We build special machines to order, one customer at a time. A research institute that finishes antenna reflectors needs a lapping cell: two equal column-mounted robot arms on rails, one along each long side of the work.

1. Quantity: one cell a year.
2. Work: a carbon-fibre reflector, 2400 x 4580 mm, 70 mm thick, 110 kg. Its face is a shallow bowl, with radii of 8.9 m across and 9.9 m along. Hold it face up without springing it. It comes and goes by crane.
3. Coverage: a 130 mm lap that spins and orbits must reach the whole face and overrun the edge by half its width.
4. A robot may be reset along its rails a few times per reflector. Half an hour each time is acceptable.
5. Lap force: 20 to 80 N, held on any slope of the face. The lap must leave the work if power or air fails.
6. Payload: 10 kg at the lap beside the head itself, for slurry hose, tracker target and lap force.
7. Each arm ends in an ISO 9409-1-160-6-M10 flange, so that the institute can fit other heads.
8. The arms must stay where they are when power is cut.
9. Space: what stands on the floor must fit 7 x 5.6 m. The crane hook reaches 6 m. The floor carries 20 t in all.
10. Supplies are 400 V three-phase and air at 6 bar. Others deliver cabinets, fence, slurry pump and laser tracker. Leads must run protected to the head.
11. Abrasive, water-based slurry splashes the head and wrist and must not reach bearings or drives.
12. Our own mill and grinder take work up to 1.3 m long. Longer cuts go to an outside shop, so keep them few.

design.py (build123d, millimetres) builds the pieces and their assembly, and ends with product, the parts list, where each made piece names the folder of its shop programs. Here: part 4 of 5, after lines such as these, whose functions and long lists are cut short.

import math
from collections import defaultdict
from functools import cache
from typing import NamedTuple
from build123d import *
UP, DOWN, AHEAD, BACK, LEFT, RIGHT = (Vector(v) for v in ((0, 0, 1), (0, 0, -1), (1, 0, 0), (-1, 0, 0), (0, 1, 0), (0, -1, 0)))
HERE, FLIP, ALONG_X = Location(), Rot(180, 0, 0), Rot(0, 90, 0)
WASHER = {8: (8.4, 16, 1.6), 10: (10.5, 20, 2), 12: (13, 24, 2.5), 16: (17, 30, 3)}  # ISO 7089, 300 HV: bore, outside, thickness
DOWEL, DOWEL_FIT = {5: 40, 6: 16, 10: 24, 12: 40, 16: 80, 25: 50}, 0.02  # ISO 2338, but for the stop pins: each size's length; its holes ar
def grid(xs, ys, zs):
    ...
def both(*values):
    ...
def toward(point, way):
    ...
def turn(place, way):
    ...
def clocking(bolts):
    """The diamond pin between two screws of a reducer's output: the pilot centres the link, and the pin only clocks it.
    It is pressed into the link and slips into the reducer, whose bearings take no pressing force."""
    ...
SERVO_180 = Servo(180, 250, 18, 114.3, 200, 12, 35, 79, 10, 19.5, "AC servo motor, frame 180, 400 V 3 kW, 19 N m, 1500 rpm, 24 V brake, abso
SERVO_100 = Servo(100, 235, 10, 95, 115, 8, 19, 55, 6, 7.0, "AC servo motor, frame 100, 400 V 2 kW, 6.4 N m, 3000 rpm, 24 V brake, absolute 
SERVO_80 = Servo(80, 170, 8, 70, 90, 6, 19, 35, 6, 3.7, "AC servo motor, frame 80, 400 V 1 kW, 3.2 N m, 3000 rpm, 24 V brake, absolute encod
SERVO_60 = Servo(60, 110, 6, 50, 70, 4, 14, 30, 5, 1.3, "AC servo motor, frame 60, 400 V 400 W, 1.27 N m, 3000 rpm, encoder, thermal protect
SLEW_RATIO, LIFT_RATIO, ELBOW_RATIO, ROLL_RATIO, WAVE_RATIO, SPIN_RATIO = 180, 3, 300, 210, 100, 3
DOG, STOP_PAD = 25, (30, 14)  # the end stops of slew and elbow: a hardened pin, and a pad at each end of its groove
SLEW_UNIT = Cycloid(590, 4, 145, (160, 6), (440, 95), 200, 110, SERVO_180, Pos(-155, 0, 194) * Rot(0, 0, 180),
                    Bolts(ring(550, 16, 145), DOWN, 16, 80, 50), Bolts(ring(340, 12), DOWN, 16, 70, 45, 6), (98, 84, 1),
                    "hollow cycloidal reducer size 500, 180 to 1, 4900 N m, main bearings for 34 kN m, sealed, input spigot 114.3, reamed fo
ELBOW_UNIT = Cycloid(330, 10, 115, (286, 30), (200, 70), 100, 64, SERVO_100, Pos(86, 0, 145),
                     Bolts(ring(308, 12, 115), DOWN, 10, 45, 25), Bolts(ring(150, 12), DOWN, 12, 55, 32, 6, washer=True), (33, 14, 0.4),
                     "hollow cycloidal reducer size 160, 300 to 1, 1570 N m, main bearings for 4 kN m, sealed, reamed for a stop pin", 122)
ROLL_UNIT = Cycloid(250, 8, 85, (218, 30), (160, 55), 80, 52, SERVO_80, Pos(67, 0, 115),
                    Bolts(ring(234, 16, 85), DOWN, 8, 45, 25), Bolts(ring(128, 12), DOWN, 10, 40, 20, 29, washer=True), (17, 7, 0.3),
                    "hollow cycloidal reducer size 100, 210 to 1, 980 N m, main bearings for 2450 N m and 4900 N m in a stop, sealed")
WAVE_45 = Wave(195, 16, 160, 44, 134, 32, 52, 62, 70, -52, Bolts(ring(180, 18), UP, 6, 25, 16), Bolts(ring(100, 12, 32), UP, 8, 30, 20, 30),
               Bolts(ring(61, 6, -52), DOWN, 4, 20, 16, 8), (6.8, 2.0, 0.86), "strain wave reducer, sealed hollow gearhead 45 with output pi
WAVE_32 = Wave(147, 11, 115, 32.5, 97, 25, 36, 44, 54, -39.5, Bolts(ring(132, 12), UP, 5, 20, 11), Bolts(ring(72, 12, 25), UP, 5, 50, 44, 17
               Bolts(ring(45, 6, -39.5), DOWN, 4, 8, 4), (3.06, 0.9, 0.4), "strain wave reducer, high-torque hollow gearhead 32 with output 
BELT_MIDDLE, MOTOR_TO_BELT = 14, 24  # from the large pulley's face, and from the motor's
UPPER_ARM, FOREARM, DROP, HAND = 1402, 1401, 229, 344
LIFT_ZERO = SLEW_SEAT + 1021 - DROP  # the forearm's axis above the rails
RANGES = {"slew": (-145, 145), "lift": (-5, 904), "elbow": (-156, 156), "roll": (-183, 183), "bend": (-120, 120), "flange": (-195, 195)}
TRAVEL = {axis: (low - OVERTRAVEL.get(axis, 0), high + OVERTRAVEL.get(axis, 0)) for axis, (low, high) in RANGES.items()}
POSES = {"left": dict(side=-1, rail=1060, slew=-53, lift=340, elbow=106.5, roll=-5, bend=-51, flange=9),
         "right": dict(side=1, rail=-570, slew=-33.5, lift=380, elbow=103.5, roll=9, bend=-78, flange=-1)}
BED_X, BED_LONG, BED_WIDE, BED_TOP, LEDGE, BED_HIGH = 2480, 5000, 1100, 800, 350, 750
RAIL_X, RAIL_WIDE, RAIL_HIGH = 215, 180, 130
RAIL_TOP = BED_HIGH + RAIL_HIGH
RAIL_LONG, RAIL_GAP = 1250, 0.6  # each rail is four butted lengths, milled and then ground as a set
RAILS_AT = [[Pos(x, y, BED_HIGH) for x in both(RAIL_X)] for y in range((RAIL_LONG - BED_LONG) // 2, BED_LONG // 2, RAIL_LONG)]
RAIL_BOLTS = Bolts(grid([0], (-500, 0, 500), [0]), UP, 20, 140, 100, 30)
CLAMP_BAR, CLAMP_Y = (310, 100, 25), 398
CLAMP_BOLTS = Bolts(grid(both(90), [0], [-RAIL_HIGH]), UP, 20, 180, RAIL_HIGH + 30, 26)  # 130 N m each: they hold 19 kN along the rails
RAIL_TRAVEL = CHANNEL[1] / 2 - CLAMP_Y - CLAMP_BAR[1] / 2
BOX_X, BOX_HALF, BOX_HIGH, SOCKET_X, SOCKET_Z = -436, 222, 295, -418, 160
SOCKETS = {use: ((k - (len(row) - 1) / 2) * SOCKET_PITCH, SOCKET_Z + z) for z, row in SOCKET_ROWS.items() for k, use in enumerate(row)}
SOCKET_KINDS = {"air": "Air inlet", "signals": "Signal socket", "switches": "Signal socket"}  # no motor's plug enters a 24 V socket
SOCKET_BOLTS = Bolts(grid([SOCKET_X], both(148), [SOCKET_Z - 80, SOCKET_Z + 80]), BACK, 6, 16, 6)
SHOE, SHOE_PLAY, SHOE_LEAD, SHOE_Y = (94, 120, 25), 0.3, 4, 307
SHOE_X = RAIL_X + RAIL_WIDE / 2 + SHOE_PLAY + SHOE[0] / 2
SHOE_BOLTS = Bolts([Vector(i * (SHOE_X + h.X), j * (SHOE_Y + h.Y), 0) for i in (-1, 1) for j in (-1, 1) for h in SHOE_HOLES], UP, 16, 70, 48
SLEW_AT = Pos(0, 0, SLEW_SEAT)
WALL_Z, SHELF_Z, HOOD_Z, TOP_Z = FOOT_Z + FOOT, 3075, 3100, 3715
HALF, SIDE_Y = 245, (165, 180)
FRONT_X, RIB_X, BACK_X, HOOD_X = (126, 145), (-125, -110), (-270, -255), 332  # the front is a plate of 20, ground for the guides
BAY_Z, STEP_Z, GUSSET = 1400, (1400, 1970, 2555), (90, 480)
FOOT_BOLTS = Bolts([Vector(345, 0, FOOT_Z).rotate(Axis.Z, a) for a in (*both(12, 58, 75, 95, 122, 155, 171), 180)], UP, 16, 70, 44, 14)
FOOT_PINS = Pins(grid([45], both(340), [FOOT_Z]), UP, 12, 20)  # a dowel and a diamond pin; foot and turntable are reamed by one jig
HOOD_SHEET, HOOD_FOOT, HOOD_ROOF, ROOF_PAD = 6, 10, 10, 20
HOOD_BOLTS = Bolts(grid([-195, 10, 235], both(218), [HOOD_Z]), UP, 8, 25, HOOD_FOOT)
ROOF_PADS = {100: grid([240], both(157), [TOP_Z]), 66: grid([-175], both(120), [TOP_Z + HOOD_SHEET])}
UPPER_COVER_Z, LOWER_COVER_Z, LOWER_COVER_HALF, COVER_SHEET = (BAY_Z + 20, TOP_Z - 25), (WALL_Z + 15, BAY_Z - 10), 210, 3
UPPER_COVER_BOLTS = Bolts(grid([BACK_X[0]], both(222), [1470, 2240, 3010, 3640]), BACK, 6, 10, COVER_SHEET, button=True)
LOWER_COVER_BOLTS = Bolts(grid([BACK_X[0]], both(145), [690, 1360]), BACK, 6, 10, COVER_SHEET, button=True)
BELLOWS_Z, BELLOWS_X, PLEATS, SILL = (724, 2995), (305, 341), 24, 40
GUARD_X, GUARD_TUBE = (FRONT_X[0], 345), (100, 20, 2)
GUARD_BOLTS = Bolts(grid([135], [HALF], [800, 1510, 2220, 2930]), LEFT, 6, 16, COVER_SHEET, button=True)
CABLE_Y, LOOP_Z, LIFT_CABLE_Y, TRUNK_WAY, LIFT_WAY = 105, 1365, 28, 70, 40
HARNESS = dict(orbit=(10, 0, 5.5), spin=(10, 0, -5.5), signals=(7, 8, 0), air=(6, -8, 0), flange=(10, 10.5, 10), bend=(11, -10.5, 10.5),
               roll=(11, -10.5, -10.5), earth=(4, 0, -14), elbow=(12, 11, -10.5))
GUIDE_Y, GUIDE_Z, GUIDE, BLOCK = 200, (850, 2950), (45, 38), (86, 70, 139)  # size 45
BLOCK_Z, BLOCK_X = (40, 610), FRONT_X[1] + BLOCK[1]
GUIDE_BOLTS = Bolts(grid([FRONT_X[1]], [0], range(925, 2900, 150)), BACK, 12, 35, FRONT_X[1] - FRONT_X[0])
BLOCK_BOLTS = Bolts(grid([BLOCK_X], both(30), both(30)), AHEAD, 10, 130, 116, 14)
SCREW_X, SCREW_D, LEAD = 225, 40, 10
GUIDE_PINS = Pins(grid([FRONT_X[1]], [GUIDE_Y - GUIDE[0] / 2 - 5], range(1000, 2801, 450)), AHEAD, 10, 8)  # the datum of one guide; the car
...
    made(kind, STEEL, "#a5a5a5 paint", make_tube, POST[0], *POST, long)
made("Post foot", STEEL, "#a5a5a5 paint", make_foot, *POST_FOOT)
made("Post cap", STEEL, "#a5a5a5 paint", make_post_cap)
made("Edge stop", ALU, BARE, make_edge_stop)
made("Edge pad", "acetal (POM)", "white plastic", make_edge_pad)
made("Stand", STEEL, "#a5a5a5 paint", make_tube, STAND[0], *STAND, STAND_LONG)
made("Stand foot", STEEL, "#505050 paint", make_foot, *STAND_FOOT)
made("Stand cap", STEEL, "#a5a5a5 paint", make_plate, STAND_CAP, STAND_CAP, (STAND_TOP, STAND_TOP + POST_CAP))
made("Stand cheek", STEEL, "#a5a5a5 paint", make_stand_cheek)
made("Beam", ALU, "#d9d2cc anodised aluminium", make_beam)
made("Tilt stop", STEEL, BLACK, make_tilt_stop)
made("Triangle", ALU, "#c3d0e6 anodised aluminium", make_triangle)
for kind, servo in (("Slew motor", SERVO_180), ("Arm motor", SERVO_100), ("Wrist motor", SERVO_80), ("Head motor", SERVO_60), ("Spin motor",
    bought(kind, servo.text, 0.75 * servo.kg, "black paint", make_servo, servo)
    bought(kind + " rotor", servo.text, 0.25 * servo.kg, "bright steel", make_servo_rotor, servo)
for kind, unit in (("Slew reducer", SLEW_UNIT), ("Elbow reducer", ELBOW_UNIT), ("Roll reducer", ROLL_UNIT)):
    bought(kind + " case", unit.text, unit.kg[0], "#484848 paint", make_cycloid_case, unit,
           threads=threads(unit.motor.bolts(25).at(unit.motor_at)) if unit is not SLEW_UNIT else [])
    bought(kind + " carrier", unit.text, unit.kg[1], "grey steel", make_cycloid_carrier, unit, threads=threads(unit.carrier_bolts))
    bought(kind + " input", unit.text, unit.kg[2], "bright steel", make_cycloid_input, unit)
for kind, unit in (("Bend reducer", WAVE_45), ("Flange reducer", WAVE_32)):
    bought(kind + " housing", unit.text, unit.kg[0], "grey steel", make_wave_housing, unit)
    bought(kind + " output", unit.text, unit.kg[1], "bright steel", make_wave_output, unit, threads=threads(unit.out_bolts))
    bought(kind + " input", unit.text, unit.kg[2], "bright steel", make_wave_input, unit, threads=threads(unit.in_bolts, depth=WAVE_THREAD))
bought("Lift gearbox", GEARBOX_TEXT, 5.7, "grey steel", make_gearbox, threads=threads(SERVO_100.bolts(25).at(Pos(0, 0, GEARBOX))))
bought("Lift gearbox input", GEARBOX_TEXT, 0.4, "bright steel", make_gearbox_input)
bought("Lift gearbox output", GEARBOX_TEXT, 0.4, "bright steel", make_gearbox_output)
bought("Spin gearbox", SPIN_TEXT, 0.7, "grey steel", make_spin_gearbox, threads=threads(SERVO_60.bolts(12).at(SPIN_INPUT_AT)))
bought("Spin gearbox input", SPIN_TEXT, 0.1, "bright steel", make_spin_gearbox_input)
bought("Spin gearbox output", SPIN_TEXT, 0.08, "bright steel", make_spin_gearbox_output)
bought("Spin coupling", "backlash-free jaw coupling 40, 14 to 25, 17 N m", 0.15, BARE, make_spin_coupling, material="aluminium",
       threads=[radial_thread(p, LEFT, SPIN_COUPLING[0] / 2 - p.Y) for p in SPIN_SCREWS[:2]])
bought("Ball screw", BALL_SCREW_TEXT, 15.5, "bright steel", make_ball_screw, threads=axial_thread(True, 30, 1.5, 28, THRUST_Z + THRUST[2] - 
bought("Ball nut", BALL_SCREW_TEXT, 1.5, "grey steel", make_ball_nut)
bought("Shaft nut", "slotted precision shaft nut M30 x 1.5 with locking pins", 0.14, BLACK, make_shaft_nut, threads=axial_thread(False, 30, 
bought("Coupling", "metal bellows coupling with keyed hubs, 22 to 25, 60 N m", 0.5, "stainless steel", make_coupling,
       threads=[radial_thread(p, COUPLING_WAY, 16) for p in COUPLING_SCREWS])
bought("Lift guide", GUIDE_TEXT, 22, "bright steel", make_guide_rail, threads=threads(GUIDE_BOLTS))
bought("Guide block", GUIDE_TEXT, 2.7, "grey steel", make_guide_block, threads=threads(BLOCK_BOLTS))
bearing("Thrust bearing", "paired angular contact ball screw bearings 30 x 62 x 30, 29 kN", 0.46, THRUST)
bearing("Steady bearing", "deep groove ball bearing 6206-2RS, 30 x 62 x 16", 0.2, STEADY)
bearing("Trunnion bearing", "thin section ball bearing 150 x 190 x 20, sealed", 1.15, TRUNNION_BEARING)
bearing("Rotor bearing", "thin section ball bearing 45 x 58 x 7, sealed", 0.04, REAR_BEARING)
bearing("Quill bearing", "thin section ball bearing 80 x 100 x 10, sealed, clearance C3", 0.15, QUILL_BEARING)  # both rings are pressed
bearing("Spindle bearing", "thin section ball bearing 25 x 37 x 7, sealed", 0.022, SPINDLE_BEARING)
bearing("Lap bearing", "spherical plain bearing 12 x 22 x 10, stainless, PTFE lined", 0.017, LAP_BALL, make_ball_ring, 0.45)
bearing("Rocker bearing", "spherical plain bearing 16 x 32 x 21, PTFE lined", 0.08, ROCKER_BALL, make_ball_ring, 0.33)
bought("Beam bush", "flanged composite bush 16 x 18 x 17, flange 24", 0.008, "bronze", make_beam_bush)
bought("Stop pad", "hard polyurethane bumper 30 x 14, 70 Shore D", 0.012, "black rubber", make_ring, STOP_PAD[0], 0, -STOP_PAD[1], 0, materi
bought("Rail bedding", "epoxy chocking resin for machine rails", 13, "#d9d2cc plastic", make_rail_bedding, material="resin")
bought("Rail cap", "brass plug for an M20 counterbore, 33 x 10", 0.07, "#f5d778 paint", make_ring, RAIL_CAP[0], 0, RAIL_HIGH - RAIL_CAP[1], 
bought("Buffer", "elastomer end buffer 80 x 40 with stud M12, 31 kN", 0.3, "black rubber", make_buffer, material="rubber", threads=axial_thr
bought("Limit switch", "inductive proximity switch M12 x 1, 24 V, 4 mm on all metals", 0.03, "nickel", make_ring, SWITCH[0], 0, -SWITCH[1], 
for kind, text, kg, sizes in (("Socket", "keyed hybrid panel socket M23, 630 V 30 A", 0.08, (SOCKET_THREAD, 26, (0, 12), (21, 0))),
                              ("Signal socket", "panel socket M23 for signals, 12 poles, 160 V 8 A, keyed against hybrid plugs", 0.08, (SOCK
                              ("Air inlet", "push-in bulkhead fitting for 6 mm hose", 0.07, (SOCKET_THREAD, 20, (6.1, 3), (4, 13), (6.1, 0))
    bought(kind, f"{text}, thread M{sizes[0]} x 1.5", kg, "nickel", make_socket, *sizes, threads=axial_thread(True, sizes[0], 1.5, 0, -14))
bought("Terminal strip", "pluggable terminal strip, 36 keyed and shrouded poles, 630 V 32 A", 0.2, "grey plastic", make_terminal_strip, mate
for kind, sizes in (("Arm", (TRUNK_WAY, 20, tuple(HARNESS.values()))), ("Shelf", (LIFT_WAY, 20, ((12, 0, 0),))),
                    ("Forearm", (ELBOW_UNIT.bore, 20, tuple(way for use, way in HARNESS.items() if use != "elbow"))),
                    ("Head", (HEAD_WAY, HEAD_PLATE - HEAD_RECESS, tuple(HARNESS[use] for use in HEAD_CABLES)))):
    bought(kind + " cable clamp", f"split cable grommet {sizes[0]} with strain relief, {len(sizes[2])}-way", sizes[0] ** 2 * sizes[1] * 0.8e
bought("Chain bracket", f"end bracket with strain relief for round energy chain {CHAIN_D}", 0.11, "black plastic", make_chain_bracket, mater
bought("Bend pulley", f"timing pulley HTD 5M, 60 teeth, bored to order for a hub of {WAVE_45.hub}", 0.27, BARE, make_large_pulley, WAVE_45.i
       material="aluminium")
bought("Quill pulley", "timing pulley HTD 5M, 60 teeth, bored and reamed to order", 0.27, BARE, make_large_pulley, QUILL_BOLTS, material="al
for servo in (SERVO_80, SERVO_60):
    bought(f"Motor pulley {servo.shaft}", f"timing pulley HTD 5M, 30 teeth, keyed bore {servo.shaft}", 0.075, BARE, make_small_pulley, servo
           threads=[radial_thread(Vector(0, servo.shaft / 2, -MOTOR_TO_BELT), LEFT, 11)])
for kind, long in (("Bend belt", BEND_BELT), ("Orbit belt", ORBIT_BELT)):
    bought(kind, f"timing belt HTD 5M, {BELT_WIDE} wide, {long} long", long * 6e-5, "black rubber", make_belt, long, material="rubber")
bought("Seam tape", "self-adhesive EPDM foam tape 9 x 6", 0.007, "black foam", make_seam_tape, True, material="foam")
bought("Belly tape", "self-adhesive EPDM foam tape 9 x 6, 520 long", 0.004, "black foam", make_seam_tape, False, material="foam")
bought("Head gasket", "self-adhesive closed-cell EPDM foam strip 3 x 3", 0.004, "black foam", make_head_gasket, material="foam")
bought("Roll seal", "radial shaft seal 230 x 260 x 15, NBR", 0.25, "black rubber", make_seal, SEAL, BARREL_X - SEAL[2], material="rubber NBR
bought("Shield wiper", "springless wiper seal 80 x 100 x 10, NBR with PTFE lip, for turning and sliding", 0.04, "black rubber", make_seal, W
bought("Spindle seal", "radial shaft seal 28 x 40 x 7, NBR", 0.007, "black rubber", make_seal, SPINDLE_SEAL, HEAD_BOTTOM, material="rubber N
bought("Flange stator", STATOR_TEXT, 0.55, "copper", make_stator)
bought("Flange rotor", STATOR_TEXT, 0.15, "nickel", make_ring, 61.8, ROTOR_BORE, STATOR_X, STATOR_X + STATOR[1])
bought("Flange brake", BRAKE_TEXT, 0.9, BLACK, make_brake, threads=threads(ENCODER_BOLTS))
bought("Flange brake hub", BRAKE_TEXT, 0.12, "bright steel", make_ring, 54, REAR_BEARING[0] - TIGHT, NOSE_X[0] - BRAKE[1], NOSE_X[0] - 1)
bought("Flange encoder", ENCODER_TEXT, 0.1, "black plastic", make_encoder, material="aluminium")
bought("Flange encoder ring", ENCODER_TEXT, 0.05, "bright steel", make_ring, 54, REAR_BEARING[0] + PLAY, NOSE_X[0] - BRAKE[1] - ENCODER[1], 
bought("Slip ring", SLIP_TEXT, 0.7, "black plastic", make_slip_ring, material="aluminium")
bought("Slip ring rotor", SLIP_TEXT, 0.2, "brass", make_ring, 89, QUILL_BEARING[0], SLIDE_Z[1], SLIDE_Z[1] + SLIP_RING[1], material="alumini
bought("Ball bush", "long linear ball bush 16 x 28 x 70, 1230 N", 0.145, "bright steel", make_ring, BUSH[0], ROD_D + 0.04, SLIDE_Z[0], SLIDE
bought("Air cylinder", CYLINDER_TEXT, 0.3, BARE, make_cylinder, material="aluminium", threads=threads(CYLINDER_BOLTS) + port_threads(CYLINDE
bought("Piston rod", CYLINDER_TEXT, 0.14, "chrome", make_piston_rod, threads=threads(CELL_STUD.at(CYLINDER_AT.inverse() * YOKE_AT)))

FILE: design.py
bought("Load cell", "in-line load cell 500 N with amplifier 24 V, threads M8", 0.15, "stainless steel", make_load_cell,
       threads=threads(CELL_BOLT) + axial_thread(True, 8, 1.25, LOAD_CELL[1], LOAD_CELL[1] + CELL_STUD.length))
bought("Spring anchor", "anchor post M6 with eye, for a tension spring", 0.013, BLACK, make_spring_anchor, threads=axial_thread(True, 6, 1, 0, -ANCHOR_STUDS.length))
bought("Pressure valve", "proportional pressure regulator 24 V 4 W, 0 to 5 bar, exhausts when unpowered", 0.25, "grey plastic", make_valve, material="aluminium",
       threads=port_threads(VALVE_PORTS))
bought("Air elbow", "push-in elbow fitting G1/8 for 6 mm hose, 10 bar", 0.013, "nickel", make_air_fitting, True, material="brass", threads=axial_thread(True, *PORT[:2], 0, -6))
bought("Silencer", "flat sintered vent silencer G1/8 with throttle", 0.006, "brass", make_air_fitting, False, material="brass", threads=axial_thread(True, *PORT[:2], 0, -6))
bought("Earth lug", "crimp ring terminal M6 for 6 mm2, with toothed washer", 0.003, "tin", make_earth_lug, material="copper")
for kind, pose in POSES.items():
    for level, long in (("Lower", LIFT_ZERO + pose["lift"] + CARRIAGE_Z[0] - BELLOWS_Z[0]), ("Upper", BELLOWS_Z[1] - LIFT_ZERO - pose["lift"] - CARRIAGE_Z[1])):
        bought(f"{level} bellows {kind}", "pleated way cover 486 wide, 24 folds, 100 to 1400 long, end frames with hook-and-loop tape", 1.2, "#161616 fabric", make_bellows, long, material="fabric")
for size, long in DOWEL.items():
    text = f"hardened dowel pin {size} m6 x {long}, steel, 58 HRC" if size == DOG else f"ISO2338 {size}x{long}"
    bought(f"Dowel {size}", text, 0, "bright steel", make_ring, size, 0, 0, long, size / 10)
for pins in (QUILL_PINS, *map(clocking, (WAVE_45.out_bolts, ROLL_UNIT.carrier_bolts, SLEW_UNIT.carrier_bolts))):
    bought(f"Diamond pin {pins.d}", f"hardened diamond locating pin {pins.d} x {DOWEL[pins.d]}, straight, shank m6, head f6 and {pins.proud:g} long", 0, "bright steel", make_diamond_pin, pins.d, pins.proud)
for size, (inside, outside, thick) in WASHER.items():
    bought(f"Washer M{size}", f"ISO7089 M{size}", 0, "zinc steel", make_ring, outside, inside, 0, thick, 0)
bought("Set screw M16x16", "ISO4026 M16x16", 0, "stainless steel", make_set_screw, 16, 16)
bought("Set screw M6x6", "ISO4026 M6x6", 0, BLACK, make_set_screw, 6, 6)
bought("Set screw M6x12", "ISO4026 M6x12", 0, "stainless steel", make_set_screw, 6, 12)
bought("Board screw", "TAPPING 2.9x9.5", 0, "zinc steel", make_tapping_screw)
bought("Nut", "ISO4032 M16", 0, BLACK, make_nut, 16, 24, 14.8)
bought("Switch nut", "ISO4035 M12x1", 0, "nickel", make_nut, 12, 18, 6)
bought("Support pad", "domed rubber buffer 120 with PTFE facing and female thread M16", 0.9, "black rubber", make_pad, material="rubber", threads=axial_thread(False, 16, 2, -45, -15))
bought("Reflector", "carbon-fibre antenna reflector 2400 x 4580, the workpiece", 110, "#5c5c5c plastic", make_reflector, material="carbon fibre", prop=True)


# ================================================================ putting it together
places, bodies, order = defaultdict(list), {"frame": []}, []
joins, joints, couples, drives, stops, slings, springs, cables, tools, mounted = ([] for _ in range(10))


@cache
def shape(piece):
    return makers[piece]()


def copies(piece):
    return [place * shape(piece) for place in places[piece]]


class Link(NamedTuple):
    """A body, and a frame on it in which its pieces are drawn."""
    body: str
    frame: Location

    def at(self, place=HERE, body=None):
        return Link(body or self.body, self.frame * place)

    def point(self, *p):
        return (self.frame * Pos(*p)).position

    def way(self, way):
        return turn(self.frame, way)

    def __call__(self, piece, place=HERE, **joined):
        places[piece].append(self.frame * place)
        name = f"{piece}-{len(places[piece])}"
        bodies.setdefault(self.body, []).append(name)
        joins.extend([name, other, how] for how, others in joined.items() for other in ([others] if isinstance(others, str) else others))
        return name


class Group:
    """What is built aside and goes in as one; without a name, the cell itself."""

    def __init__(self, name=None):
        self.name, self.steps = name, [] if name else order

    def put(self, what, way=None, travel=100, **more):
        if isinstance(what, Group):
            self.steps.append({"group": what.name, "steps": what.steps})
            what = "@" + what.name
        self.steps.append({"put": [what] if isinstance(what, str) else list(what), **({"from": way, "travel": travel} if way else {}), **more})
        return what

    def screw(self, link, *patterns, aside=False, beyond=5, wet=False):
        """With aside, the screws are brought in from left and right, under what overhangs them; wet ones are stainless."""
        first = patterns[0]
        size = f"M{first.m}x{first.length}"
        kind = "Button screw" if first.button else "Stainless screw" if wet else "Screw"
        piece = bought(f"{kind} {size}", f"{'ISO7380' if first.button else 'ISO4762'} {size}", 0, "stainless steel" if wet else BLACK, make_screw, first.m, first.length, first.button)
        heads, way, travel = [seat * Pos(0, 0, b.head) for b in patterns for seat in b.seats()], link.way(first.way), first.length + first.sunk + beyond
        if first.washer:
            self.put([link(f"Washer M{first.m}", head * Pos(0, 0, first.grip - first.head)) for head in heads], way, travel)
        if aside:
            for side in (LEFT, RIGHT):
                self.put([link(piece, head) for head in heads if head.position.dot(side) > 0], path=[way * travel, link.way(side) * 450])
        else:
            self.put([link(piece, head) for head in heads], way, travel)

    def dowel(self, link, pins, seat):
        long = DOWEL[pins.d]
        return self.put([link(f"Dowel {pins.d}", spot * Pos(0, 0, pins.proud - long), press=seat) for spot in pins.seats()], link.way(pins.way), long)

    def diamond(self, link, pins, seat, line=AHEAD):
        """The last of the pins; its lands stand across the line to the pilot or dowel that centres the piece."""
        self.put(link(f"Diamond pin {pins.d}", Plane(pins.points[-1], line, pins.way).location, press=seat), link.way(pins.way), DOWEL[pins.d])

    def locate(self, link, pins, seat):
        """A dowel that centres the next piece, and a diamond pin that clocks it."""
        first, last = pins.points
        self.dowel(link, pins._replace(points=[first]), seat)
        self.diamond(link, pins, seat, first - last)

    def motor(self, piece, servo, link, rotor_body, length):
        pair = self.put([link(piece), link.at(body=rotor_body)(piece + " rotor")], link.way(UP), servo.reach + 70)
        self.screw(link, servo.bolts(length))
        return pair

    def bearing(self, piece, link, inner_body, seat, way, travel=40, shaft=()):
        return self.put([link(piece + " outer ring", press=seat), link.at(body=inner_body)(piece + " inner ring", press=shaft)], link.way(way), travel)

    def earth(self, link, where):
        spot = link.at(EARTH_AT[where])
        self.put(spot("Earth lug"), spot.way(UP), 10)
        self.screw(spot, EARTH_BOLT)

    def fitting(self, piece, link, port):
        """Screws it into the port, its hose toward link's z."""
        self.put(link(piece, Plane(port.position, UP, turn(port, UP)).location), link.way(turn(port, UP)), 15)


def joint(name, kind, on, link, way=UP, limits=None, **more):
    joints.append({"name": name, "type": kind, "on": on, "moves": link.body, "at": link.point(0, 0, 0), "axis": link.way(way), **({"range": limits} if limits else {}), **more})


def geared(rotor, link, drive, between, **how):
    """A shaft that turns in link's body about its z, and follows a joint."""
    joint(rotor, "hinge", link.body, link.at(body=rotor))
    couples.append({"follows": rotor, "drive": drive, "between": between, **how})

def belted(group, name, motor, servo, large, large_link, drive, body):
    """The motor's pulley and the belt, once the large pulley is on."""
    small = group.put(motor.at(body=body)(f"Motor pulley {servo.shaft}"), motor.way(DOWN), 40)
    group.put(motor.at(body=body)("Set screw M6x6", toward((0, servo.shaft / 2 + 6, -MOTOR_TO_BELT), LEFT)), motor.way(LEFT), 20)
    span = motor.point(0, 0, -MOTOR_TO_BELT) - large_link.point(0, 0, -BELT_MIDDLE)
    run = Plane(large_link.point(0, 0, -BELT_MIDDLE), span, motor.way(UP))
    belt = group.put(Link(motor.body, run.location)(name), in_place="threaded")
    geared(body, motor, drive, [small, large], belt=belt)


def wave_unit(group, piece, link, out, in_body, drive, *way_in):
    parts = group.put([link(piece + " housing"), out(piece + " output"), link.at(body=in_body)(piece + " input")], *way_in)
    geared(in_body, link, drive, [parts[2], parts[1]], ratio=-WAVE_RATIO, unit=True)


def cable(d, *corners, finish="orange plastic"):
    """A cable along straight runs between (link, x, y, z), with round bends; a fifth number is that bend's radius."""
    points = [(link.body, link.point(*p[:3])) for link, *p in corners]
    ways = [(b - a).normalized() for (_, a), (_, b) in zip(points, points[1:])]
    through = [[*points[0], ways[0]]]
    for corner, (body, p), a, b in zip(corners[1:], points[1:], ways, ways[1:]):
        reach = max(2, (corner[4] if corner[4:] else 3.2 * d) * math.tan(math.radians(a.get_angle(b)) / 2))
        for stop in ([body, p - a * reach, a], [body, p + b * reach, b]):
            if (stop[1] - through[-1][1]).dot(stop[2]) > 1:
                through.append(stop)
    cables.append({"d": d, "finish": finish, "through": through + [[*points[-1], ways[-1]]]})


def bundled(use, *corners):
    """The corners of one cable of the harness, whose middle runs along these; at the first, the bundle's x is its link's."""
    points = [link.point(*p[:3]) for link, *p in corners]
    ways = [(b - a).normalized() for a, b in zip(points, points[1:])]
    across, (_, x, y) = corners[0][0].way(AHEAD), HARNESS[use]
    shift = across * x + ways[0].cross(across) * y
    for (link, *sizes), p, a, b in zip(corners, points, ways[:1] + ways, ways + ways[-1:]):
        shift -= a * (shift.dot(a + b) / a.dot(a + b))
        yield Link(link.body, HERE), *(p + shift), *sizes[3:]
        shift -= b * shift.dot(b)


def hose_end(link, port):
    return link, *((port * Pos(0, 0, FITTING[0])).position + UP * 5)


def earth_end(link, where, run):
    spot = link.at(EARTH_AT[where])
    return [(spot, LUG_END[0] + run, *LUG_END[1:]), (spot, *LUG_END)]


def plug(link, servo, rise):
    return [(link, *(servo.plug + UP * rise)), (link, *servo.plug)]


def parked(hand):
    """The arm stretched along its bed."""
    return {f"{hand} slew": -90 - POSES[hand]["slew"], f"{hand} elbow": -POSES[hand]["elbow"]}


CELL, FLOOR = Group(), Link("frame", HERE)


class Robot:
    def __init__(self, hand):
        self.hand, self.pose = hand, POSES[hand]
        q = self.pose
        self.bed = FLOOR.at(Pos(q["side"] * BED_X, 0, 0))
        self.base = self.bed.at(Pos(0, q["rail"], RAIL_TOP) * Rot(0, 0, 90 + 90 * q["side"]), self("base"))
        self.column = self.base.at(Rot(0, 0, q["slew"]), self("column"))
        self.arm = self.column.at(Pos(0, 0, LIFT_ZERO + q["lift"]), self("upper arm"))
        self.hub = self.arm.at(Pos(UPPER_ARM, 0, 0))
        self.fore = self.hub.at(Rot(0, 0, q["elbow"]), self("forearm"))
        self.neck = self.fore.at(Rot(q["roll"], 0, 0), self("fork"))
        self.fork = self.neck.at(Pos(FOREARM, 0, 0))
        self.wrist = self.fork.at(Rot(0, 0, q["bend"]), self("wrist"))
        self.tool = self.wrist.at(Rot(q["flange"], 0, 0), self("head"))
        self.head = self.tool.at(Pos(HAND, 0, 0))
        self.works = self.head.at(SPINDLE_AT)
        for axis, on, link, way in (("slew", self.base, self.column.at(SLEW_AT), UP), ("lift", self.column, self.arm.at(Pos(SCREW_X, 0, 0)), UP),
                                    ("elbow", self.arm, self.fore.at(ELBOW_AT), UP), ("roll", self.fore, self.neck.at(Pos(ROLL_SEAT, 0, 0)), AHEAD),
                                    ("bend", self.fork, self.wrist, UP), ("flange", self.wrist, self.tool.at(Pos(FLANGE_SEAT, 0, 0)), AHEAD)):
            joint(self(axis), "slide" if axis == "lift" else "hinge", on.body, link, way, [end - q[axis] for end in TRAVEL[axis]])
            if axis == "lift":  # it runs right down only clear of the work
                joints[-1]["after"] = parked(hand)
        for stage in (self.set_base, self.raise_column, self.fit_upper_arm, self.fit_forearm, self.fit_wrist, self.fit_head, self.wire):
            stage()

    def __call__(self, name):
        return f"{self.hand} {name}"

    def drive(self, axis, by, rated, peak, speed, brake=True):
        drives.append({"joint": self(axis), "by": by, "rated": rated, "peak": peak, "speed": speed, "brake": brake})

    def end_stops(self, group, axis, unit, link, seat, dog, sense):
        """The pads at the ends of the groove; sense: the way that the dog runs in it as the axis turns."""
        pads = group.put([link("Stop pad", Rot(0, 0, sense * end) * Pos(unit.dog_r, 0, 0), glue=seat) for end in both(stop_angle(unit, axis))], UP, 20)
        stops.extend({"joint": self(axis), "at": end - self.pose[axis], "between": [dog, pad]} for end, pad in zip(TRAVEL[axis], pads))

    def set_base(self):
        base, column, rails = self.base, self.column, []
        bed = CELL.put(self.bed("Bed"), UP)
        resin = CELL.put([self.bed("Rail bedding", Rot(0, 0, angle), glue=bed) for angle in (180, 0)], in_place="poured")
        for seats in RAILS_AT:
            rails.append(CELL.put([self.bed("Rail", seat, glue=under) for seat, under in zip(seats, resin)], UP, 150))
            CELL.screw(self.bed, *map(RAIL_BOLTS.at, seats))
            CELL.put([self.bed("Rail cap", seat * Pos(p), glue=rail) for rail, seat in zip(rails[-1], seats) for p in RAIL_BOLTS.points], UP, 20)
        mounted.append(bed)
        bars = [CELL.put(base("Clamp bar", Pos(0, y, -RAIL_HIGH)), UP, 200, turn={"at": base.point(0, y, -RAIL_HIGH), "axis": UP, "angle": 90})
                for y in both(-self.pose["side"] * CLAMP_Y)]
        slew, motor = Group(self("slew unit")), column.at(SLEW_AT * SLEW_UNIT.motor_at)
        table = slew.put(column("Turntable"))
        slew.locate(column, FOOT_PINS, table)
        case, carrier, gear = slew.put([column("Slew reducer case", SLEW_AT), base("Slew reducer carrier", SLEW_AT), motor.at(body=self("slew rotor"))("Slew reducer input")], DOWN)
        slew.screw(column, SLEW_UNIT.case_bolts.at(SLEW_AT))
        casting = Group(self("base casting"))
        drum = casting.put(base("Base"))
        casting.diamond(base.at(SLEW_AT), clocking(SLEW_UNIT.carrier_bolts), drum)
        self.end_stops(casting, "slew", SLEW_UNIT, base.at(SLEW_AT), drum, *slew.dowel(column.at(SLEW_AT), SLEW_UNIT.dog, case), 1)
        slew.put(casting, DOWN)
        slew.screw(base, SLEW_UNIT.carrier_bolts.at(SLEW_AT))
        slew.put([base("Guide shoe", Pos(i * SHOE_X, j * SHOE_Y, -SHOE[2] / 2) * (HERE if i == j else FLIP)) for i in (-1, 1) for j in (-1, 1)], DOWN)
        slew.screw(base, SHOE_BOLTS)
        panel = Group(self("socket panel"))
        panel.put(base("Socket plate"))
        panel.put([base(SOCKET_KINDS.get(use, "Socket"), toward((SOCKET_X - SOCKET_BOLTS.grip, *spot), BACK)) for use, spot in SOCKETS.items()], base.way(BACK), 40)
        panel.earth(base, "base")
        slew.put(panel, base.way(BACK))
        slew.screw(base, SOCKET_BOLTS)
        CELL.put(slew, UP)
        CELL.screw(base, *[CLAMP_BOLTS.at(Pos(0, y, 0)) for y in both(CLAMP_Y)])
        self.drive("slew", CELL.motor("Slew motor", SERVO_180, motor, self("slew rotor"), 40), 2900, 7300, 30)
        geared(self("slew rotor"), motor, self("slew"), [gear, carrier], ratio=SLEW_RATIO, unit=True)
        ends = [end - self.pose["rail"] for end in both(RAIL_TRAVEL)]
        clamped = rails[int((self.pose["rail"] - CLAMP_Y + BED_LONG / 2) // RAIL_LONG)]
        # No motor: with the arm raised and turned along the bed, the clamp screws are slackened, and a chain hoist between eyes in base and bed
        # draws the base to its next station. There it is clamped, and a laser tracker finds the work's frame anew.
        joint(self("rail"), "slide", "frame", base.at(Rot(0, 0, 90 + 90 * self.pose["side"])), LEFT, ends, holds_by=[bars[0], clamped[0]],
              after={self("lift"): RANGES["lift"][1] - self.pose["lift"], self("slew"): -90 - self.pose["slew"]})
        stops.extend({"joint": self("rail"), "at": end, "between": [bar, bed]} for end, bar in zip(ends, bars))

    def weld_column(self, mast):
        c = self.column
        foot = mast.put(c("Column foot"))
        sides = mast.put([c("Column side", Pos(0, y, 0), weld=foot) for y in both(sum(SIDE_Y) / 2)], UP)
        front = mast.put(c("Column front", weld=[foot, *sides]), c.way(AHEAD))
        back = mast.put(c("Column back", weld=[foot, *sides]), c.way(BACK))
        for s, side in zip((-1, 1), sides):
            rib = mast.put(c("Column rib", Pos(sum(RIB_X) / 2, 0, 0) * Rot(0, 0, 90 - 90 * s), weld=[foot, side]), c.way(LEFT * s))
            mast.put([c("Column step", Pos(0, s * (HALF + SIDE_Y[1]) / 2, z), weld=[side, rib]) for z in STEP_Z], c.way(LEFT * s))
            mast.put(c("Column cheek", Pos(0, s * (HALF + 3), 0), weld=back), c.way(LEFT * s))
        shelf = mast.put(c("Shelf", weld=[front, back, *sides]), UP)  # the rear seam is ground flush for the cover
        mast.put(c("Shelf cable clamp", Pos(0, LIFT_CABLE_Y, HOOD_Z), press=shelf), UP, 30)
        mast.put(c("Arm cable clamp", Plane((FRONT_X[1], -CABLE_Y, LOOP_Z), DOWN, AHEAD).location, press=front), c.way(AHEAD), 30)
        mast.put(c("Chain bracket", CHAIN_ENDS[0]), c.way(AHEAD))
        mast.screw(c, CHAIN_BOLTS.at(CHAIN_ENDS[0]))
        mast.dowel(c, GUIDE_PINS, front)
        mast.put([c("Limit switch", toward((BRACKET_X - SWITCH_GAP, SWITCH_Y, z), AHEAD)) for z in SWITCH_Z], c.way(AHEAD), 60)
        for x, way in zip(FRONT_X, (BACK, AHEAD)):  # the inner nuts come through the service windows
            mast.put([c("Switch nut", toward((x, SWITCH_Y, z), way)) for z in SWITCH_Z], path=[c.way(way) * 40, UP * 150, c.way(way) * 450])
        mast.earth(c, "column")

    def weld_hood(self):
        c, hood = self.column, Group(self("hood"))
        frame = hood.put(c("Hood frame"))
        sides = hood.put([c("Hood side", Pos(0, y, 0), weld=frame) for y in both(SIDE_Y[1] - HOOD_SHEET / 2)], UP)
        walls = hood.put([c(piece, weld=[frame, *sides]) for piece in ("Hood front", "Hood back")], UP, 620)
        hood.put([c("Hood rib", Pos(sum(x) / 2, y, 0), weld=side) for x in (RIB_X, FRONT_X) for y, side in zip(both((HALF + SIDE_Y[1]) / 2), sides)], UP, 620)
        roof = hood.put(c("Hood roof", weld=sides + walls), UP)
        doubler = hood.put(c("Hood doubler", weld=roof), UP)
        hood.put([c("Front lifting pad", Pos(p), weld=roof) for p in ROOF_PADS[100]] + [c("Rear lifting pad", Pos(p), weld=doubler) for p in ROOF_PADS[66]], UP)
        hood.put([c("Set screw M16x16", Pos(p + UP * (ROOF_PAD - 3))) for pads in ROOF_PADS.values() for p in pads], UP, 30)
        return hood

    def raise_column(self):
        c, arm, mast = self.column, self.arm, Group(self("mast"))
        top, ahead = c.at(LIFT_AT), c.way(AHEAD)
        turning = top.at(body=self("ball screw"))
        self.weld_column(mast)
        for y in both(GUIDE_Y):
            mast.put([c("Lift guide", Pos(0, y, 0))] + [arm("Guide block", Pos(0, y, z)) for z in BLOCK_Z], ahead, 200)
            mast.screw(c, GUIDE_BOLTS.at(Pos(0, y, 0)))
        spindle = Group(self("lift spindle"))
        screw, nut = spindle.put([turning("Ball screw"), arm("Ball nut", Pos(SCREW_X, 0, BRACKET_Z[0]))])
        bracket = spindle.put(arm("Nut bracket"), UP, 1400)
        spindle.screw(arm, NUT_BOLTS)
        mast.put(spindle, path=[DOWN * 100, ahead * 250])
        # The outer ring stands still, and slides in its seat as the screw warms; it is listed with the screw that carries it
        mast.bearing("Steady bearing", c.at(Pos(SCREW_X, 0, STEADY_Z[1] - STEADY[2]), turning.body), turning.body, (), DOWN, shaft=screw)
        mast.put(c("Steady seat"), DOWN)
        mast.screw(c, STEADY_BOLTS)
        mast.put(top("Thrust seat"), UP, 150)
        mast.bearing("Thrust bearing", top.at(Pos(0, 0, THRUST_Z)), turning.body, (), UP, 100)  # the shaft nut and the lantern clamp its rings
        mast.put(turning("Shaft nut", Pos(0, 0, THRUST_Z + THRUST[2])), UP)
        mast.put(top("Lantern"), UP, 120)
        mast.screw(top, LANTERN_BOLTS)
        mast.put(turning("Coupling"), UP)
        motor = top.at(Pos(0, 0, LANTERN_TOP + GEARBOX))
        _, out, sun = mast.put([top("Lift gearbox", Pos(0, 0, LANTERN_TOP)), turning("Lift gearbox output", Pos(0, 0, LANTERN_TOP)),
                                motor.at(body=self("lift rotor"))("Lift gearbox input")], UP)
        mast.screw(top, GEARBOX_BOLTS)
        mast.put([turning("Set screw M6x12", toward(p + COUPLING_WAY * 12, COUPLING_WAY)) for p in COUPLING_SCREWS], top.way(COUPLING_WAY))
        self.drive("lift", mast.motor("Arm motor", SERVO_100, motor, self("lift rotor"), 25), 10000, 25000, 150)
        geared(turning.body, top, self("lift"), [screw, nut], ratio=-360 / LEAD, unit=True)
        geared(self("lift rotor"), motor, turning.body, [sun, out], ratio=LIFT_RATIO, unit=True)
        for place, end in zip(STOPS_AT, TRAVEL["lift"]):
            stop, link = Group(self(f"lift stop {end}")), c.at(place)
            stop.put(link("Stop block"))
            buffer = stop.put(link("Buffer", Pos(BUFFER_STUD.points[0])), link.way(UP), 50)
            mast.put(stop, ahead, 200)
            mast.screw(link, STOP_BOLTS)
            stops.append({"joint": self("lift"), "at": end - self.pose["lift"], "between": [bracket, buffer]})
        saddle = Group(self("saddle"))
        carriage = saddle.put(arm("Carriage"))
        saddle.put(arm("Chain bracket", CHAIN_ENDS[1]), c.way(BACK))
        saddle.screw(arm, CHAIN_BOLTS.at(CHAIN_ENDS[1]))
        mast.put(saddle, ahead, 150)
        mast.screw(arm, *[BLOCK_BOLTS.at(Pos(p)) for p in grid([0], both(GUIDE_Y), BLOCK_Z)])
        mast.screw(arm, BRACKET_BOLTS)
        mast.put(arm("Lift index", Pos(CARRIAGE_X[1], -GUIDE_Y, BLOCK_Z[0]), glue=carriage), ahead)
        mast.locate(arm, ROOT_PINS, carriage)
        CELL.put(mast, UP, 300)
        CELL.screw(c, FOOT_BOLTS, aside=True)
        CELL.put(self.weld_hood(), UP, 550)
        CELL.screw(c, HOOD_BOLTS, aside=True)
        frame = Group(self("guard frame"))
        sills = frame.put([c("Sill", place * Pos(GUARD_X[1], 0, BELLOWS_Z[0]) * Rot(0, 180, 0)) for place in GUARDS_AT])
        for side in (c.at(place) for place in GUARDS_AT):
            guard = frame.put(side("Guard", weld=sills), side.way(LEFT))
            frame.put(side("Guard tube", Pos(GUARD_X[1] - GUARD_TUBE[0] / 2, HALF + COVER_SHEET + GUARD_TUBE[1] / 2, BELLOWS_Z[0]), weld=guard), side.way(LEFT))
        CELL.put(frame, ahead, 250)
        for place in GUARDS_AT:
            CELL.screw(c, GUARD_BOLTS.at(place))
        # The bellows' ends are held by hook-and-loop tape, not glue, and pull off for greasing guides and screw
        for level, z, sill in (("Lower", BELLOWS_Z[0], sills[0]), ("Upper", LIFT_ZERO + self.pose["lift"] + CARRIAGE_Z[1], sills[1])):
            slings.append([CELL.put(c(f"{level} bellows {self.hand}", Pos(0, 0, z), glue=[sill, carriage]), ahead), c.body, arm.body])
        for piece, bolts in (("Upper rear cover", UPPER_COVER_BOLTS), ("Lower rear cover", LOWER_COVER_BOLTS)):
            CELL.put(c(piece), c.way(BACK))
            CELL.screw(c, bolts)

    def fit_upper_arm(self):
        arm, hub, limb = self.arm, self.hub, Group(self("arm weldment"))
        root = limb.put(arm("Arm root"))
        webs = limb.put([arm("Arm web", Pos(0, 0, z), weld=root) for z in (ARM_FLOOR, ARM_DECK)], arm.way(AHEAD))
        barrel = limb.put(hub("Elbow hub", weld=webs), arm.way(AHEAD))
        boss = limb.put(arm("Arm boss", Pos(BOSS_X, 0, 0), weld=webs), UP, 250)
        limb.put(arm("Hub rib", weld=[barrel, boss, webs[1]]), UP)
        limb.put(arm("Arm rib", weld=[root, webs[1]]), UP, 200)
        for s in (-1, 1):
            side = limb.put(arm("Arm side", Pos(0, s * (ARM_HALF - ARM_PLATE / 2), 0), weld=[root, barrel, *webs]), arm.way(LEFT * s))
            limb.put([arm("Arm gusset", Pos(0, 0, z) * (HERE if s > 0 else FLIP), weld=[root, side]) for z in ARM_GUSSET_Z], arm.way(LEFT * s))
            limb.put(arm("Arm cap", Pos(0, 0, ROOT_Z[1] - ARM_CAP / 2) * (HERE if s > 0 else FLIP), weld=[root, side]), UP)
        limb.put(arm("Arm cable clamp", Plane((ROOT_X[1] - 10, CABLE_Y, ARM_CABLE_Z), UP, AHEAD).location, press=root), arm.way(BACK), 40)
        CELL.put(limb, arm.way(AHEAD))
        CELL.screw(arm, ROOT_BOLTS, beyond=UPPER_ARM)
        gearhead, motor = Group(self("elbow gearhead")), hub.at(ELBOW_AT * ELBOW_UNIT.motor_at)
        case, carrier, gear = gearhead.put([hub("Elbow reducer case", ELBOW_AT), self.fore("Elbow reducer carrier", ELBOW_AT),
                                            motor.at(body=self("elbow rotor"))("Elbow reducer input")])
        dog, = gearhead.dowel(hub.at(ELBOW_AT), ELBOW_UNIT.dog, case)
        CELL.put(gearhead, DOWN, 160)
        CELL.screw(hub, ELBOW_UNIT.case_bolts.at(ELBOW_AT), beyond=ELBOW_UNIT.high)
        self.drive("elbow", CELL.motor("Arm motor", SERVO_100, motor, self("elbow rotor"), 25), 1500, 3900, 45)
        geared(self("elbow rotor"), motor, self("elbow"), [gear, carrier], ratio=ELBOW_RATIO, unit=True)
        can = Group(self("elbow can"))
        flange = can.put(hub("Can ring"))
        shell = can.put(hub("Can shell", weld=flange), UP)
        can.put(hub("Can lid", weld=shell), UP)
        can.put(hub("Hose bracket", weld=shell), hub.way(BACK))
        CELL.put(can, UP, 150)
        CELL.screw(hub, CAN_BOLTS)
        seat, casting = self.fore.at(ELBOW_AT), Group(self("forearm casting"))
        CELL.put(seat("Forearm cable clamp", FLIP, press=carrier), DOWN, 40)
        forearm = casting.put(self.fore("Forearm"))
        casting.diamond(seat, clocking(ELBOW_UNIT.carrier_bolts), forearm)
        self.end_stops(casting, "elbow", ELBOW_UNIT, seat, forearm, dog, -1)
        CELL.put(casting, DOWN)
        CELL.screw(seat, ELBOW_UNIT.carrier_bolts)

    def fit_forearm(self):
        fore, ahead, back = self.fore, self.fore.way(AHEAD), self.fore.way(BACK)
        CELL.put(fore("Set screw M16x16", Pos(EYE_X, 0, DROP + 8)), UP, 20)
        roll, barrel, neck = Group(self("roll unit")), fore.at(ALONG_X), self.neck.at(ALONG_X)
        housing, motor = roll.put(barrel("Roll housing")), barrel.at(ROLL_AT * ROLL_UNIT.motor_at)
        _, carrier, gear = roll.put([barrel("Roll reducer case", ROLL_AT), neck("Roll reducer carrier", ROLL_AT), motor.at(body=self("roll rotor"))("Roll reducer input")], ahead, 150)
        roll.screw(barrel, ROLL_UNIT.case_bolts.at(ROLL_AT), beyond=ROLL_UNIT.high)
        roll.put(barrel("Roll seal", press=housing), ahead, 30)
        roll.earth(barrel, "forearm")
        self.drive("roll", roll.motor("Wrist motor", SERVO_80, motor, self("roll rotor"), 25), 500, 1250, 85)  # 3.2 N m and 3000 rpm through 210 to 1 at 75%
        geared(self("roll rotor"), motor, self("roll"), [gear, carrier], ratio=ROLL_RATIO, unit=True)
        CELL.put(roll, ahead, 200)
        CELL.screw(barrel, COLLAR_BOLTS)
        output = Group(self("roll output"))
        output.diamond(neck.at(ROLL_AT), clocking(ROLL_UNIT.carrier_bolts), output.put(neck("Roll flange")))
        CELL.put(output, ahead, 50)
        CELL.screw(neck, ROLL_UNIT.carrier_bolts.at(ROLL_AT))
        CELL.put(neck("Neck"), ahead)
        CELL.screw(neck, NECK_BOLTS)
        tail = Group(self("forearm tail"))
        cover = tail.put(fore("Forearm cover"))
        tail.put([fore(piece, glue=cover) for piece in ("Seam tape", "Belly tape")], UP, 30)
        CELL.put(tail, back, 350)
        CELL.screw(fore, COVER_BOLTS)

    def fit_flange_unit(self, hand):
        nose, unit, group = self.wrist.at(ALONG_X), self.wrist.at(FLANGE_AT), Group(self("flange unit"))
        spinning, ahead, back = nose.at(body=self("flange rotor")), nose.way(UP), nose.way(DOWN)
        housing = group.put(nose("Flange housing"))
        stator = group.put(nose("Flange stator", Pos(0, 0, STATOR_X), glue=housing), ahead, 150)
        core = Group(self("flange core"))
        wave_unit(core, "Flange reducer", unit, self.tool.at(FLANGE_AT), spinning.body, self("flange"))
        core.put(spinning("Rotor hub"), back, 30)
        core.screw(unit.at(body=spinning.body), WAVE_32.in_bolts)
        shaft = core.put(spinning("Rotor shaft"), back, 30)
        core.screw(spinning, ROTOR_BOLTS)
        rotor = core.put(spinning("Flange rotor", glue=shaft), back, 120)
        group.put(core, ahead, 220)
        group.screw(unit, WAVE_32.flange_bolts)
        group.bearing("Rotor bearing", nose.at(Pos(0, 0, NOSE_X[0])), spinning.body, housing, DOWN, 70, shaft)
        group.put([nose("Flange brake"), spinning("Flange brake hub", press=shaft)], back, 60)
        group.screw(nose, BRAKE_BOLTS)
        group.put([nose("Flange encoder"), spinning("Flange encoder ring", glue=shaft)], back, 30)
        group.screw(nose, ENCODER_BOLTS)
        group.earth(nose, "wrist")
        hand.put(group, ahead, 120)
        hand.screw(nose, NOSE_BOLTS)
        out, tool = Group(self("tool plate")), self.tool.at(ALONG_X)
        flange = out.put(tool("Tool flange"))
        out.diamond(self.tool.at(FLANGE_AT), clocking(WAVE_32.out_bolts), flange)
        out.put(tool("Flange sleeve", Pos(0, 0, FLANGE_OUT), glue=flange), back, 30)
        out.put(tool("Dowel 10", Pos(TOOL_DOWEL + UP * (HAND - 12)), press=flange), ahead, 20)
        out.put(tool("Centring ring", Pos(0, 0, HAND)), ahead, 20)
        hand.put(out, ahead, 220)
        hand.screw(self.tool.at(FLANGE_AT), WAVE_32.out_bolts)
        self.drive("flange", [stator, rotor], 175, 430, 96)  # 2.7 N m and 1600 rpm through 100 to 1 at 65%

    def fit_wrist(self):
        fork, wrist, hand = self.fork, self.wrist, Group(self("wrist unit"))
        up, down, unit = fork.way(UP), fork.way(DOWN), fork.at(BEND_AT)
        yoke = hand.put(fork("Fork"))
        core = Group(self("wrist core"))
        body = core.put(wrist("Wrist body"))
        core.put(wrist("Bend spacer", glue=body), up, 20)
        hand.put(core, fork.way(AHEAD), 320)
        hand.diamond(wrist.at(BEND_AT), clocking(WAVE_45.out_bolts), body)  # through the reducer's bore, with the anvil through the trunnion's
        wave_unit(hand, "Bend reducer", unit, wrist.at(BEND_AT), self("bend input"), self("bend"), up, 130)
        couples[-1]["ratio"] *= -1  # this unit stands on its head
        hand.screw(fork, BEND_BOLTS)
        hand.screw(wrist, WAVE_45.out_bolts.at(BEND_AT))
        _, race = hand.bearing("Trunnion bearing", fork.at(Pos(0, 0, TRUNNION_Z)), wrist.body, yoke, DOWN, 130)
        hand.put(wrist("Trunnion", glue=race), down, 150)
        hand.screw(wrist, TRUNNION_BOLTS)
        pulley = unit.at(Pos(0, 0, WAVE_45.hub_z), self("bend input"))
        large = hand.put(pulley("Bend pulley"), up)
        hand.screw(unit.at(body=pulley.body), WAVE_45.in_bolts)
        plate, motor = Group(self("bend motor unit")), fork.at(BEND_MOTOR_AT)
        plate.put(fork("Bend motor plate"))
        pair = plate.motor("Wrist motor", SERVO_80, motor, self("bend rotor"), 16)
        hand.put(plate, up, 220)
        hand.screw(fork, BEND_PLATE_BOLTS)
        belted(hand, "Bend belt", motor, SERVO_80, large, pulley, pulley.body, self("bend rotor"))
        self.drive("bend", pair, 350, 750, 90)  # the reducer's ratings; the motor would give 400
        self.fit_flange_unit(hand)
        cap = Group(self("wrist cap"))
        cap.put(wrist("Wrist cap"))
        cap.put(wrist("Wrist board", BOARD_AT), wrist.way(AHEAD))
        cap.put([wrist("Board screw", BOARD_AT * Pos(p + UP * BOARD[2])) for p in BOARD_HOLES], wrist.way(AHEAD))
        core.put(wrist("Cap gasket", glue=body), wrist.way(BACK), 20)
        core.put(cap, wrist.way(BACK), 20)
        core.screw(wrist, CAP_BOLTS)
        for lid in (fork.at(place) for place in LIDS_AT):
            hand.put(lid("Fork gasket"), lid.way(UP), 20)
            hand.put(lid("Fork cover"), lid.way(UP), 20)
            hand.screw(lid, LID_BOLTS)
        CELL.put(hand, fork.way(AHEAD), 30)
        CELL.screw(self.neck, FORK_BOLTS.at(ALONG_X), aside=True)

    def build_orbit(self):
        slide, group = self.works.at(body=self("head slide")), Group(self("orbit unit"))
        quill = slide.at(body=self("quill"))
        spin = quill.at(Pos(ECCENTRIC, 0, 0), self("spindle"))
        up, down = slide.way(UP), slide.way(DOWN)
        carrier = group.put(slide("Head slide"))
        group.put([slide("Ball bush", Pos(0, y, 0), glue=carrier) for y in ROD_Y], up, 70)
        races = [group.bearing("Quill bearing", slide.at(Pos(0, 0, z)), quill.body, carrier, way)[1] for z, way in ((SLIDE_Z[0], DOWN), (SLIDE_Z[1] - QUILL_BEARING[2], UP))]
        group.put([slide("Slip ring"), quill("Slip ring rotor")], up, 20)
        group.screw(slide, SLIP_BOLTS)
        group.put(quill("Quill", press=races), up, 120)
        cartridge, pulley, centre = Group(self("spindle cartridge")), quill.at(QUILL_PULLEY_AT), spin.at(body=quill.body)
        shield = cartridge.put(quill("Orbit shield"))
        races = [cartridge.bearing("Spindle bearing", centre.at(Pos(0, 0, z)), spin.body, shield, way)[1] for z, way in zip(SPINDLE_SEATS, (DOWN, UP))]
        shaft = cartridge.put(spin("Spindle", glue=races), down, 240)  # with a retaining compound that lets go under a puller
        cartridge.put(spin("Thrust tube", glue=shaft), down)
        cartridge.put(centre("Spindle seal", press=shield), down)
        cartridge.locate(pulley, QUILL_PINS, shield)
        large = cartridge.put(pulley("Quill pulley"), up, 120)
        cartridge.put(spin("Spin coupling"), up, 40)
        cartridge.put(spin("Set screw M6x6", toward(SPIN_SCREWS[1] + LEFT * 6, LEFT)), spin.way(LEFT), 20)
        group.put(cartridge, down, 160)
        group.screw(pulley, QUILL_BOLTS, wet=True)
        gearbox, motor = quill.at(SPIN_GEARBOX_AT), quill.at(SPIN_MOTOR_AT)
        _, out, sun = group.put([gearbox("Spin gearbox"), spin("Spin gearbox output", Pos(0, 0, QUILL_TOP)), motor.at(body=self("spin rotor"))("Spin gearbox input")], up, 50)
        group.screw(gearbox, SERVO_60.bolts(12))
        group.put(spin("Set screw M6x12", toward(SPIN_SCREWS[0] + LEFT * 12, LEFT)), spin.way(LEFT), 70)
        self.drive("spin", group.motor("Spin motor", SERVO_60, motor, self("spin rotor"), 12), 3.6, 10.8, 6000, False)  # the lap takes 2.2 N m at 80 N and a friction of 0.63
        geared(self("spin rotor"), motor, self("spin"), [sun, out], ratio=SPIN_RATIO, unit=True)
        motor = slide.at(ORBIT_MOTOR_AT)
        group.put(slide("Nut plate", NUT_PLATE_AT), down, 30)
        pair = group.motor("Head motor", SERVO_60, motor, self("orbit rotor"), 20)
        belted(group, "Orbit belt", motor, SERVO_60, large, pulley, self("orbit"), self("orbit rotor"))
        self.drive("orbit", pair, 2.4, 7.2, 1800, False)
        joint(self("press"), "slide", self.head.body, slide.at(Pos(0, 0, SLIDE_Z[1])), UP, [-STROKE, 0], after={self("lift"): 2 * STROKE})  # the whole stroke, clear of the work
        joint(self("orbit"), "hinge", slide.body, quill.at(Pos(0, 0, SLIDE_Z[1])))
        joint(self("spin"), "hinge", quill.body, spin.at(Pos(0, 0, SPINDLE_SEATS[1])))
        return group, slide, spin

    def build_lap(self, spin):
        lap, plate, group = spin.at(body=self("lap")), Group(self("lap plate")), Group(self("lap unit"))
        down, pivot = spin.way(DOWN), lap.at(Pos(0, 0, LAP_PIVOT))
        nose = group.put(spin("Spindle nose"))
        group.dowel(spin, LAP_PINS, nose)
        group.put(spin("Lap collar", glue=nose), down, 20)
        disc = plate.put(lap("Lap disc"))
        plate.bearing("Lap bearing", pivot, spin.body, disc, UP, 20)
        group.put(plate, down, 20)
        group.screw(spin, LAP_BOLT, wet=True)
        foam = group.put(lap("Lap foam", glue=disc), down, 20)
        pad = group.put(lap("Lap pad", glue=foam), down, 20)
        joint(self("lap"), "ball", spin.body, pivot, UP, {"tilt": both(LAP_TILT), "lean": both(LAP_TILT), "turn": both(2)}, holds_by="load", after={self("lift"): STROKE})
        tools.append({"on": pad, "at": spin.point(0, 0, LAP_FACE), "payload_kg": 10})  # beside the head itself: slurry hose, tracker target and the lap's force
        return group

    def fit_head(self):
        head, works, frame = self.head, self.works, Group(self("head works"))
        up, down, ahead = head.way(UP), head.way(DOWN), head.way(AHEAD)
        orbit, slide, spin = self.build_orbit()
        deck = frame.put(works("Middle deck"))
        ram = Group(self("cylinder"))
        cylinder = ram.put([works("Air cylinder", CYLINDER_AT), slide("Piston rod", CYLINDER_AT)])
        for piece, port in zip(("Silencer", "Air elbow"), CYLINDER_PORTS):
            ram.fitting(piece, works.at(CYLINDER_AT), port)
        frame.put(ram, up, 120)
        frame.screw(works, CYLINDER_BOLTS.at(CYLINDER_AT))
        yoke = Group(self("yoke"))
        yoke.put(slide("Spring yoke", YOKE_AT))
        yoke.put([slide("Spring anchor", YOKE_AT * Pos(p)) for p in ANCHOR_STUDS.points], up, 20)
        frame.put(yoke, down, 30)
        frame.put(slide("Load cell", LOAD_CELL_AT), down, 30)
        frame.put([works("Guide rod", Pos(0, y, 0), glue=deck) for y in ROD_Y], down, 20)
        frame.put(orbit, down, 320)
        frame.screw(slide, CELL_BOLT.at(LOAD_CELL_AT))
        floor = Group(self("head floor"))
        housing = floor.put(works("Wiper housing"))
        floor.put(works("Shield wiper", press=housing), down, 20)
        floor.put(works("Floor gasket", glue=housing), down, 20)
        floor.put(works("Lower deck"), up, 20)
        floor.screw(works, WIPER_BOLTS)
        frame.put(floor, down, 160)
        self.drive("press", cylinder, 400, 402, 100, False)  # toward the work, at the valve's 5 bar; the springs bring the slide back
        stops.extend({"joint": self("press"), "at": end, "between": cylinder[::-1]} for end in (-STROKE, 0))
        shelf = Group(self("head shelf"))
        shelf.put(works("Upper deck"))
        shelf.put([works("Pressure valve", VALVE_AT), works("Terminal strip", HEAD_STRIP_AT)], down, 20)
        shelf.screw(works, VALVE_BOLTS.at(VALVE_AT), STRIP_BOLTS.at(HEAD_STRIP_AT))
        shelf.earth(works, "head")
        shelf.put([works("Spring anchor", SPRING_TOP * Pos(p)) for p in ANCHOR_STUDS.points], down, 20)
        for port in VALVE_PORTS:
            shelf.fitting("Air elbow", works.at(VALVE_AT), port)
        case, hoop, lid = (Group(self(name)) for name in ("head case", "head hoop", "head lid"))
        back = case.put(head("Head back"))
        case.put(head("Head gasket", glue=back), ahead, 20)
        case.put(frame, ahead, 30)
        for eye in (slide.at(YOKE_AT * Pos(p + UP * SPRING_EYE)) for p in ANCHOR_STUDS.points):
            springs.append({"copy": case.put(eye("Lifting spring"), up, 60), "from": [slide.body, eye.point(0, 0, 0)], "to": [head.body, eye.point(0, 0, SPRING_LONG)]})
        case.put(shelf, path=[up * 20, ahead * 200])
        case.screw(head, DECK_BOLTS)
        other = head.at(Pos(HEAD_THICK, 0, 0) * Rot(0, 0, 180))
        hoop.put(other("Head rim", weld=hoop.put(head("Head rim"))), other.way(LEFT), 20)
        case.put(hoop, path=[ahead * 4, down * 68, ahead * 200])  # over the spindle's end
        for half in (head, other):
            case.screw(half, RIM_BOLTS)
        case.put(self.build_lap(spin), down)
        case.put(spin("Set screw M6x12", toward(SPIN_SCREWS[2] + LEFT * 12, LEFT)), spin.way(LEFT), 20)
        CELL.put(case, path=[ahead * 30, up * 900])
        CELL.screw(head, TOOL_BOLTS.at(ALONG_X))
        signals, air = (Vector(list(bundled(use, *self.lower_run(use)))[-1][1:]) for use in ("signals", "air"))
        across = turn(head.frame.inverse(), signals - air)  # the grommet is closed round the bundle as this lies
        CELL.put(head("Head cable clamp", Plane((HEAD_PLATE, 0, 0), across, AHEAD).location, press=back), ahead, 30)
        lid.put(other("Head gasket", glue=lid.put(other("Head cover"))), other.way(AHEAD), 20)
        CELL.put(lid, ahead, 30)
        CELL.screw(other, DECK_BOLTS)

    def lower_run(self, use):
        """The harness's middle: down the elbow and along the roll axis, round a slack bight under the fork's lower cover, up the trunnion and through the flange.
        Each cable turns off as soon as it is past the head's grommet."""
        f, n, k, w, t = self.fore, self.neck, self.fork, self.wrist, self.head
        return [(f, 0, 0, ELBOW_Z + 60), (f, 0, 0, 0), (f, 150, 0, 0), (n, 780, 0, 0), (k, FORK_X - 30, 0, -35), (k, -350, 0, -35), (k, -350, 0, -208), (k, -150, -75, -208),
                (k, 65, -75, -208), (k, 65, 50, -208), (w, 0, 0, -160), (w, 0, 0, -80), (w, 0, 0, 0), (w, 100, 0, 0), (t, HEAD_PLATE + 2.7 * HARNESS[use][0], 0, 0)]
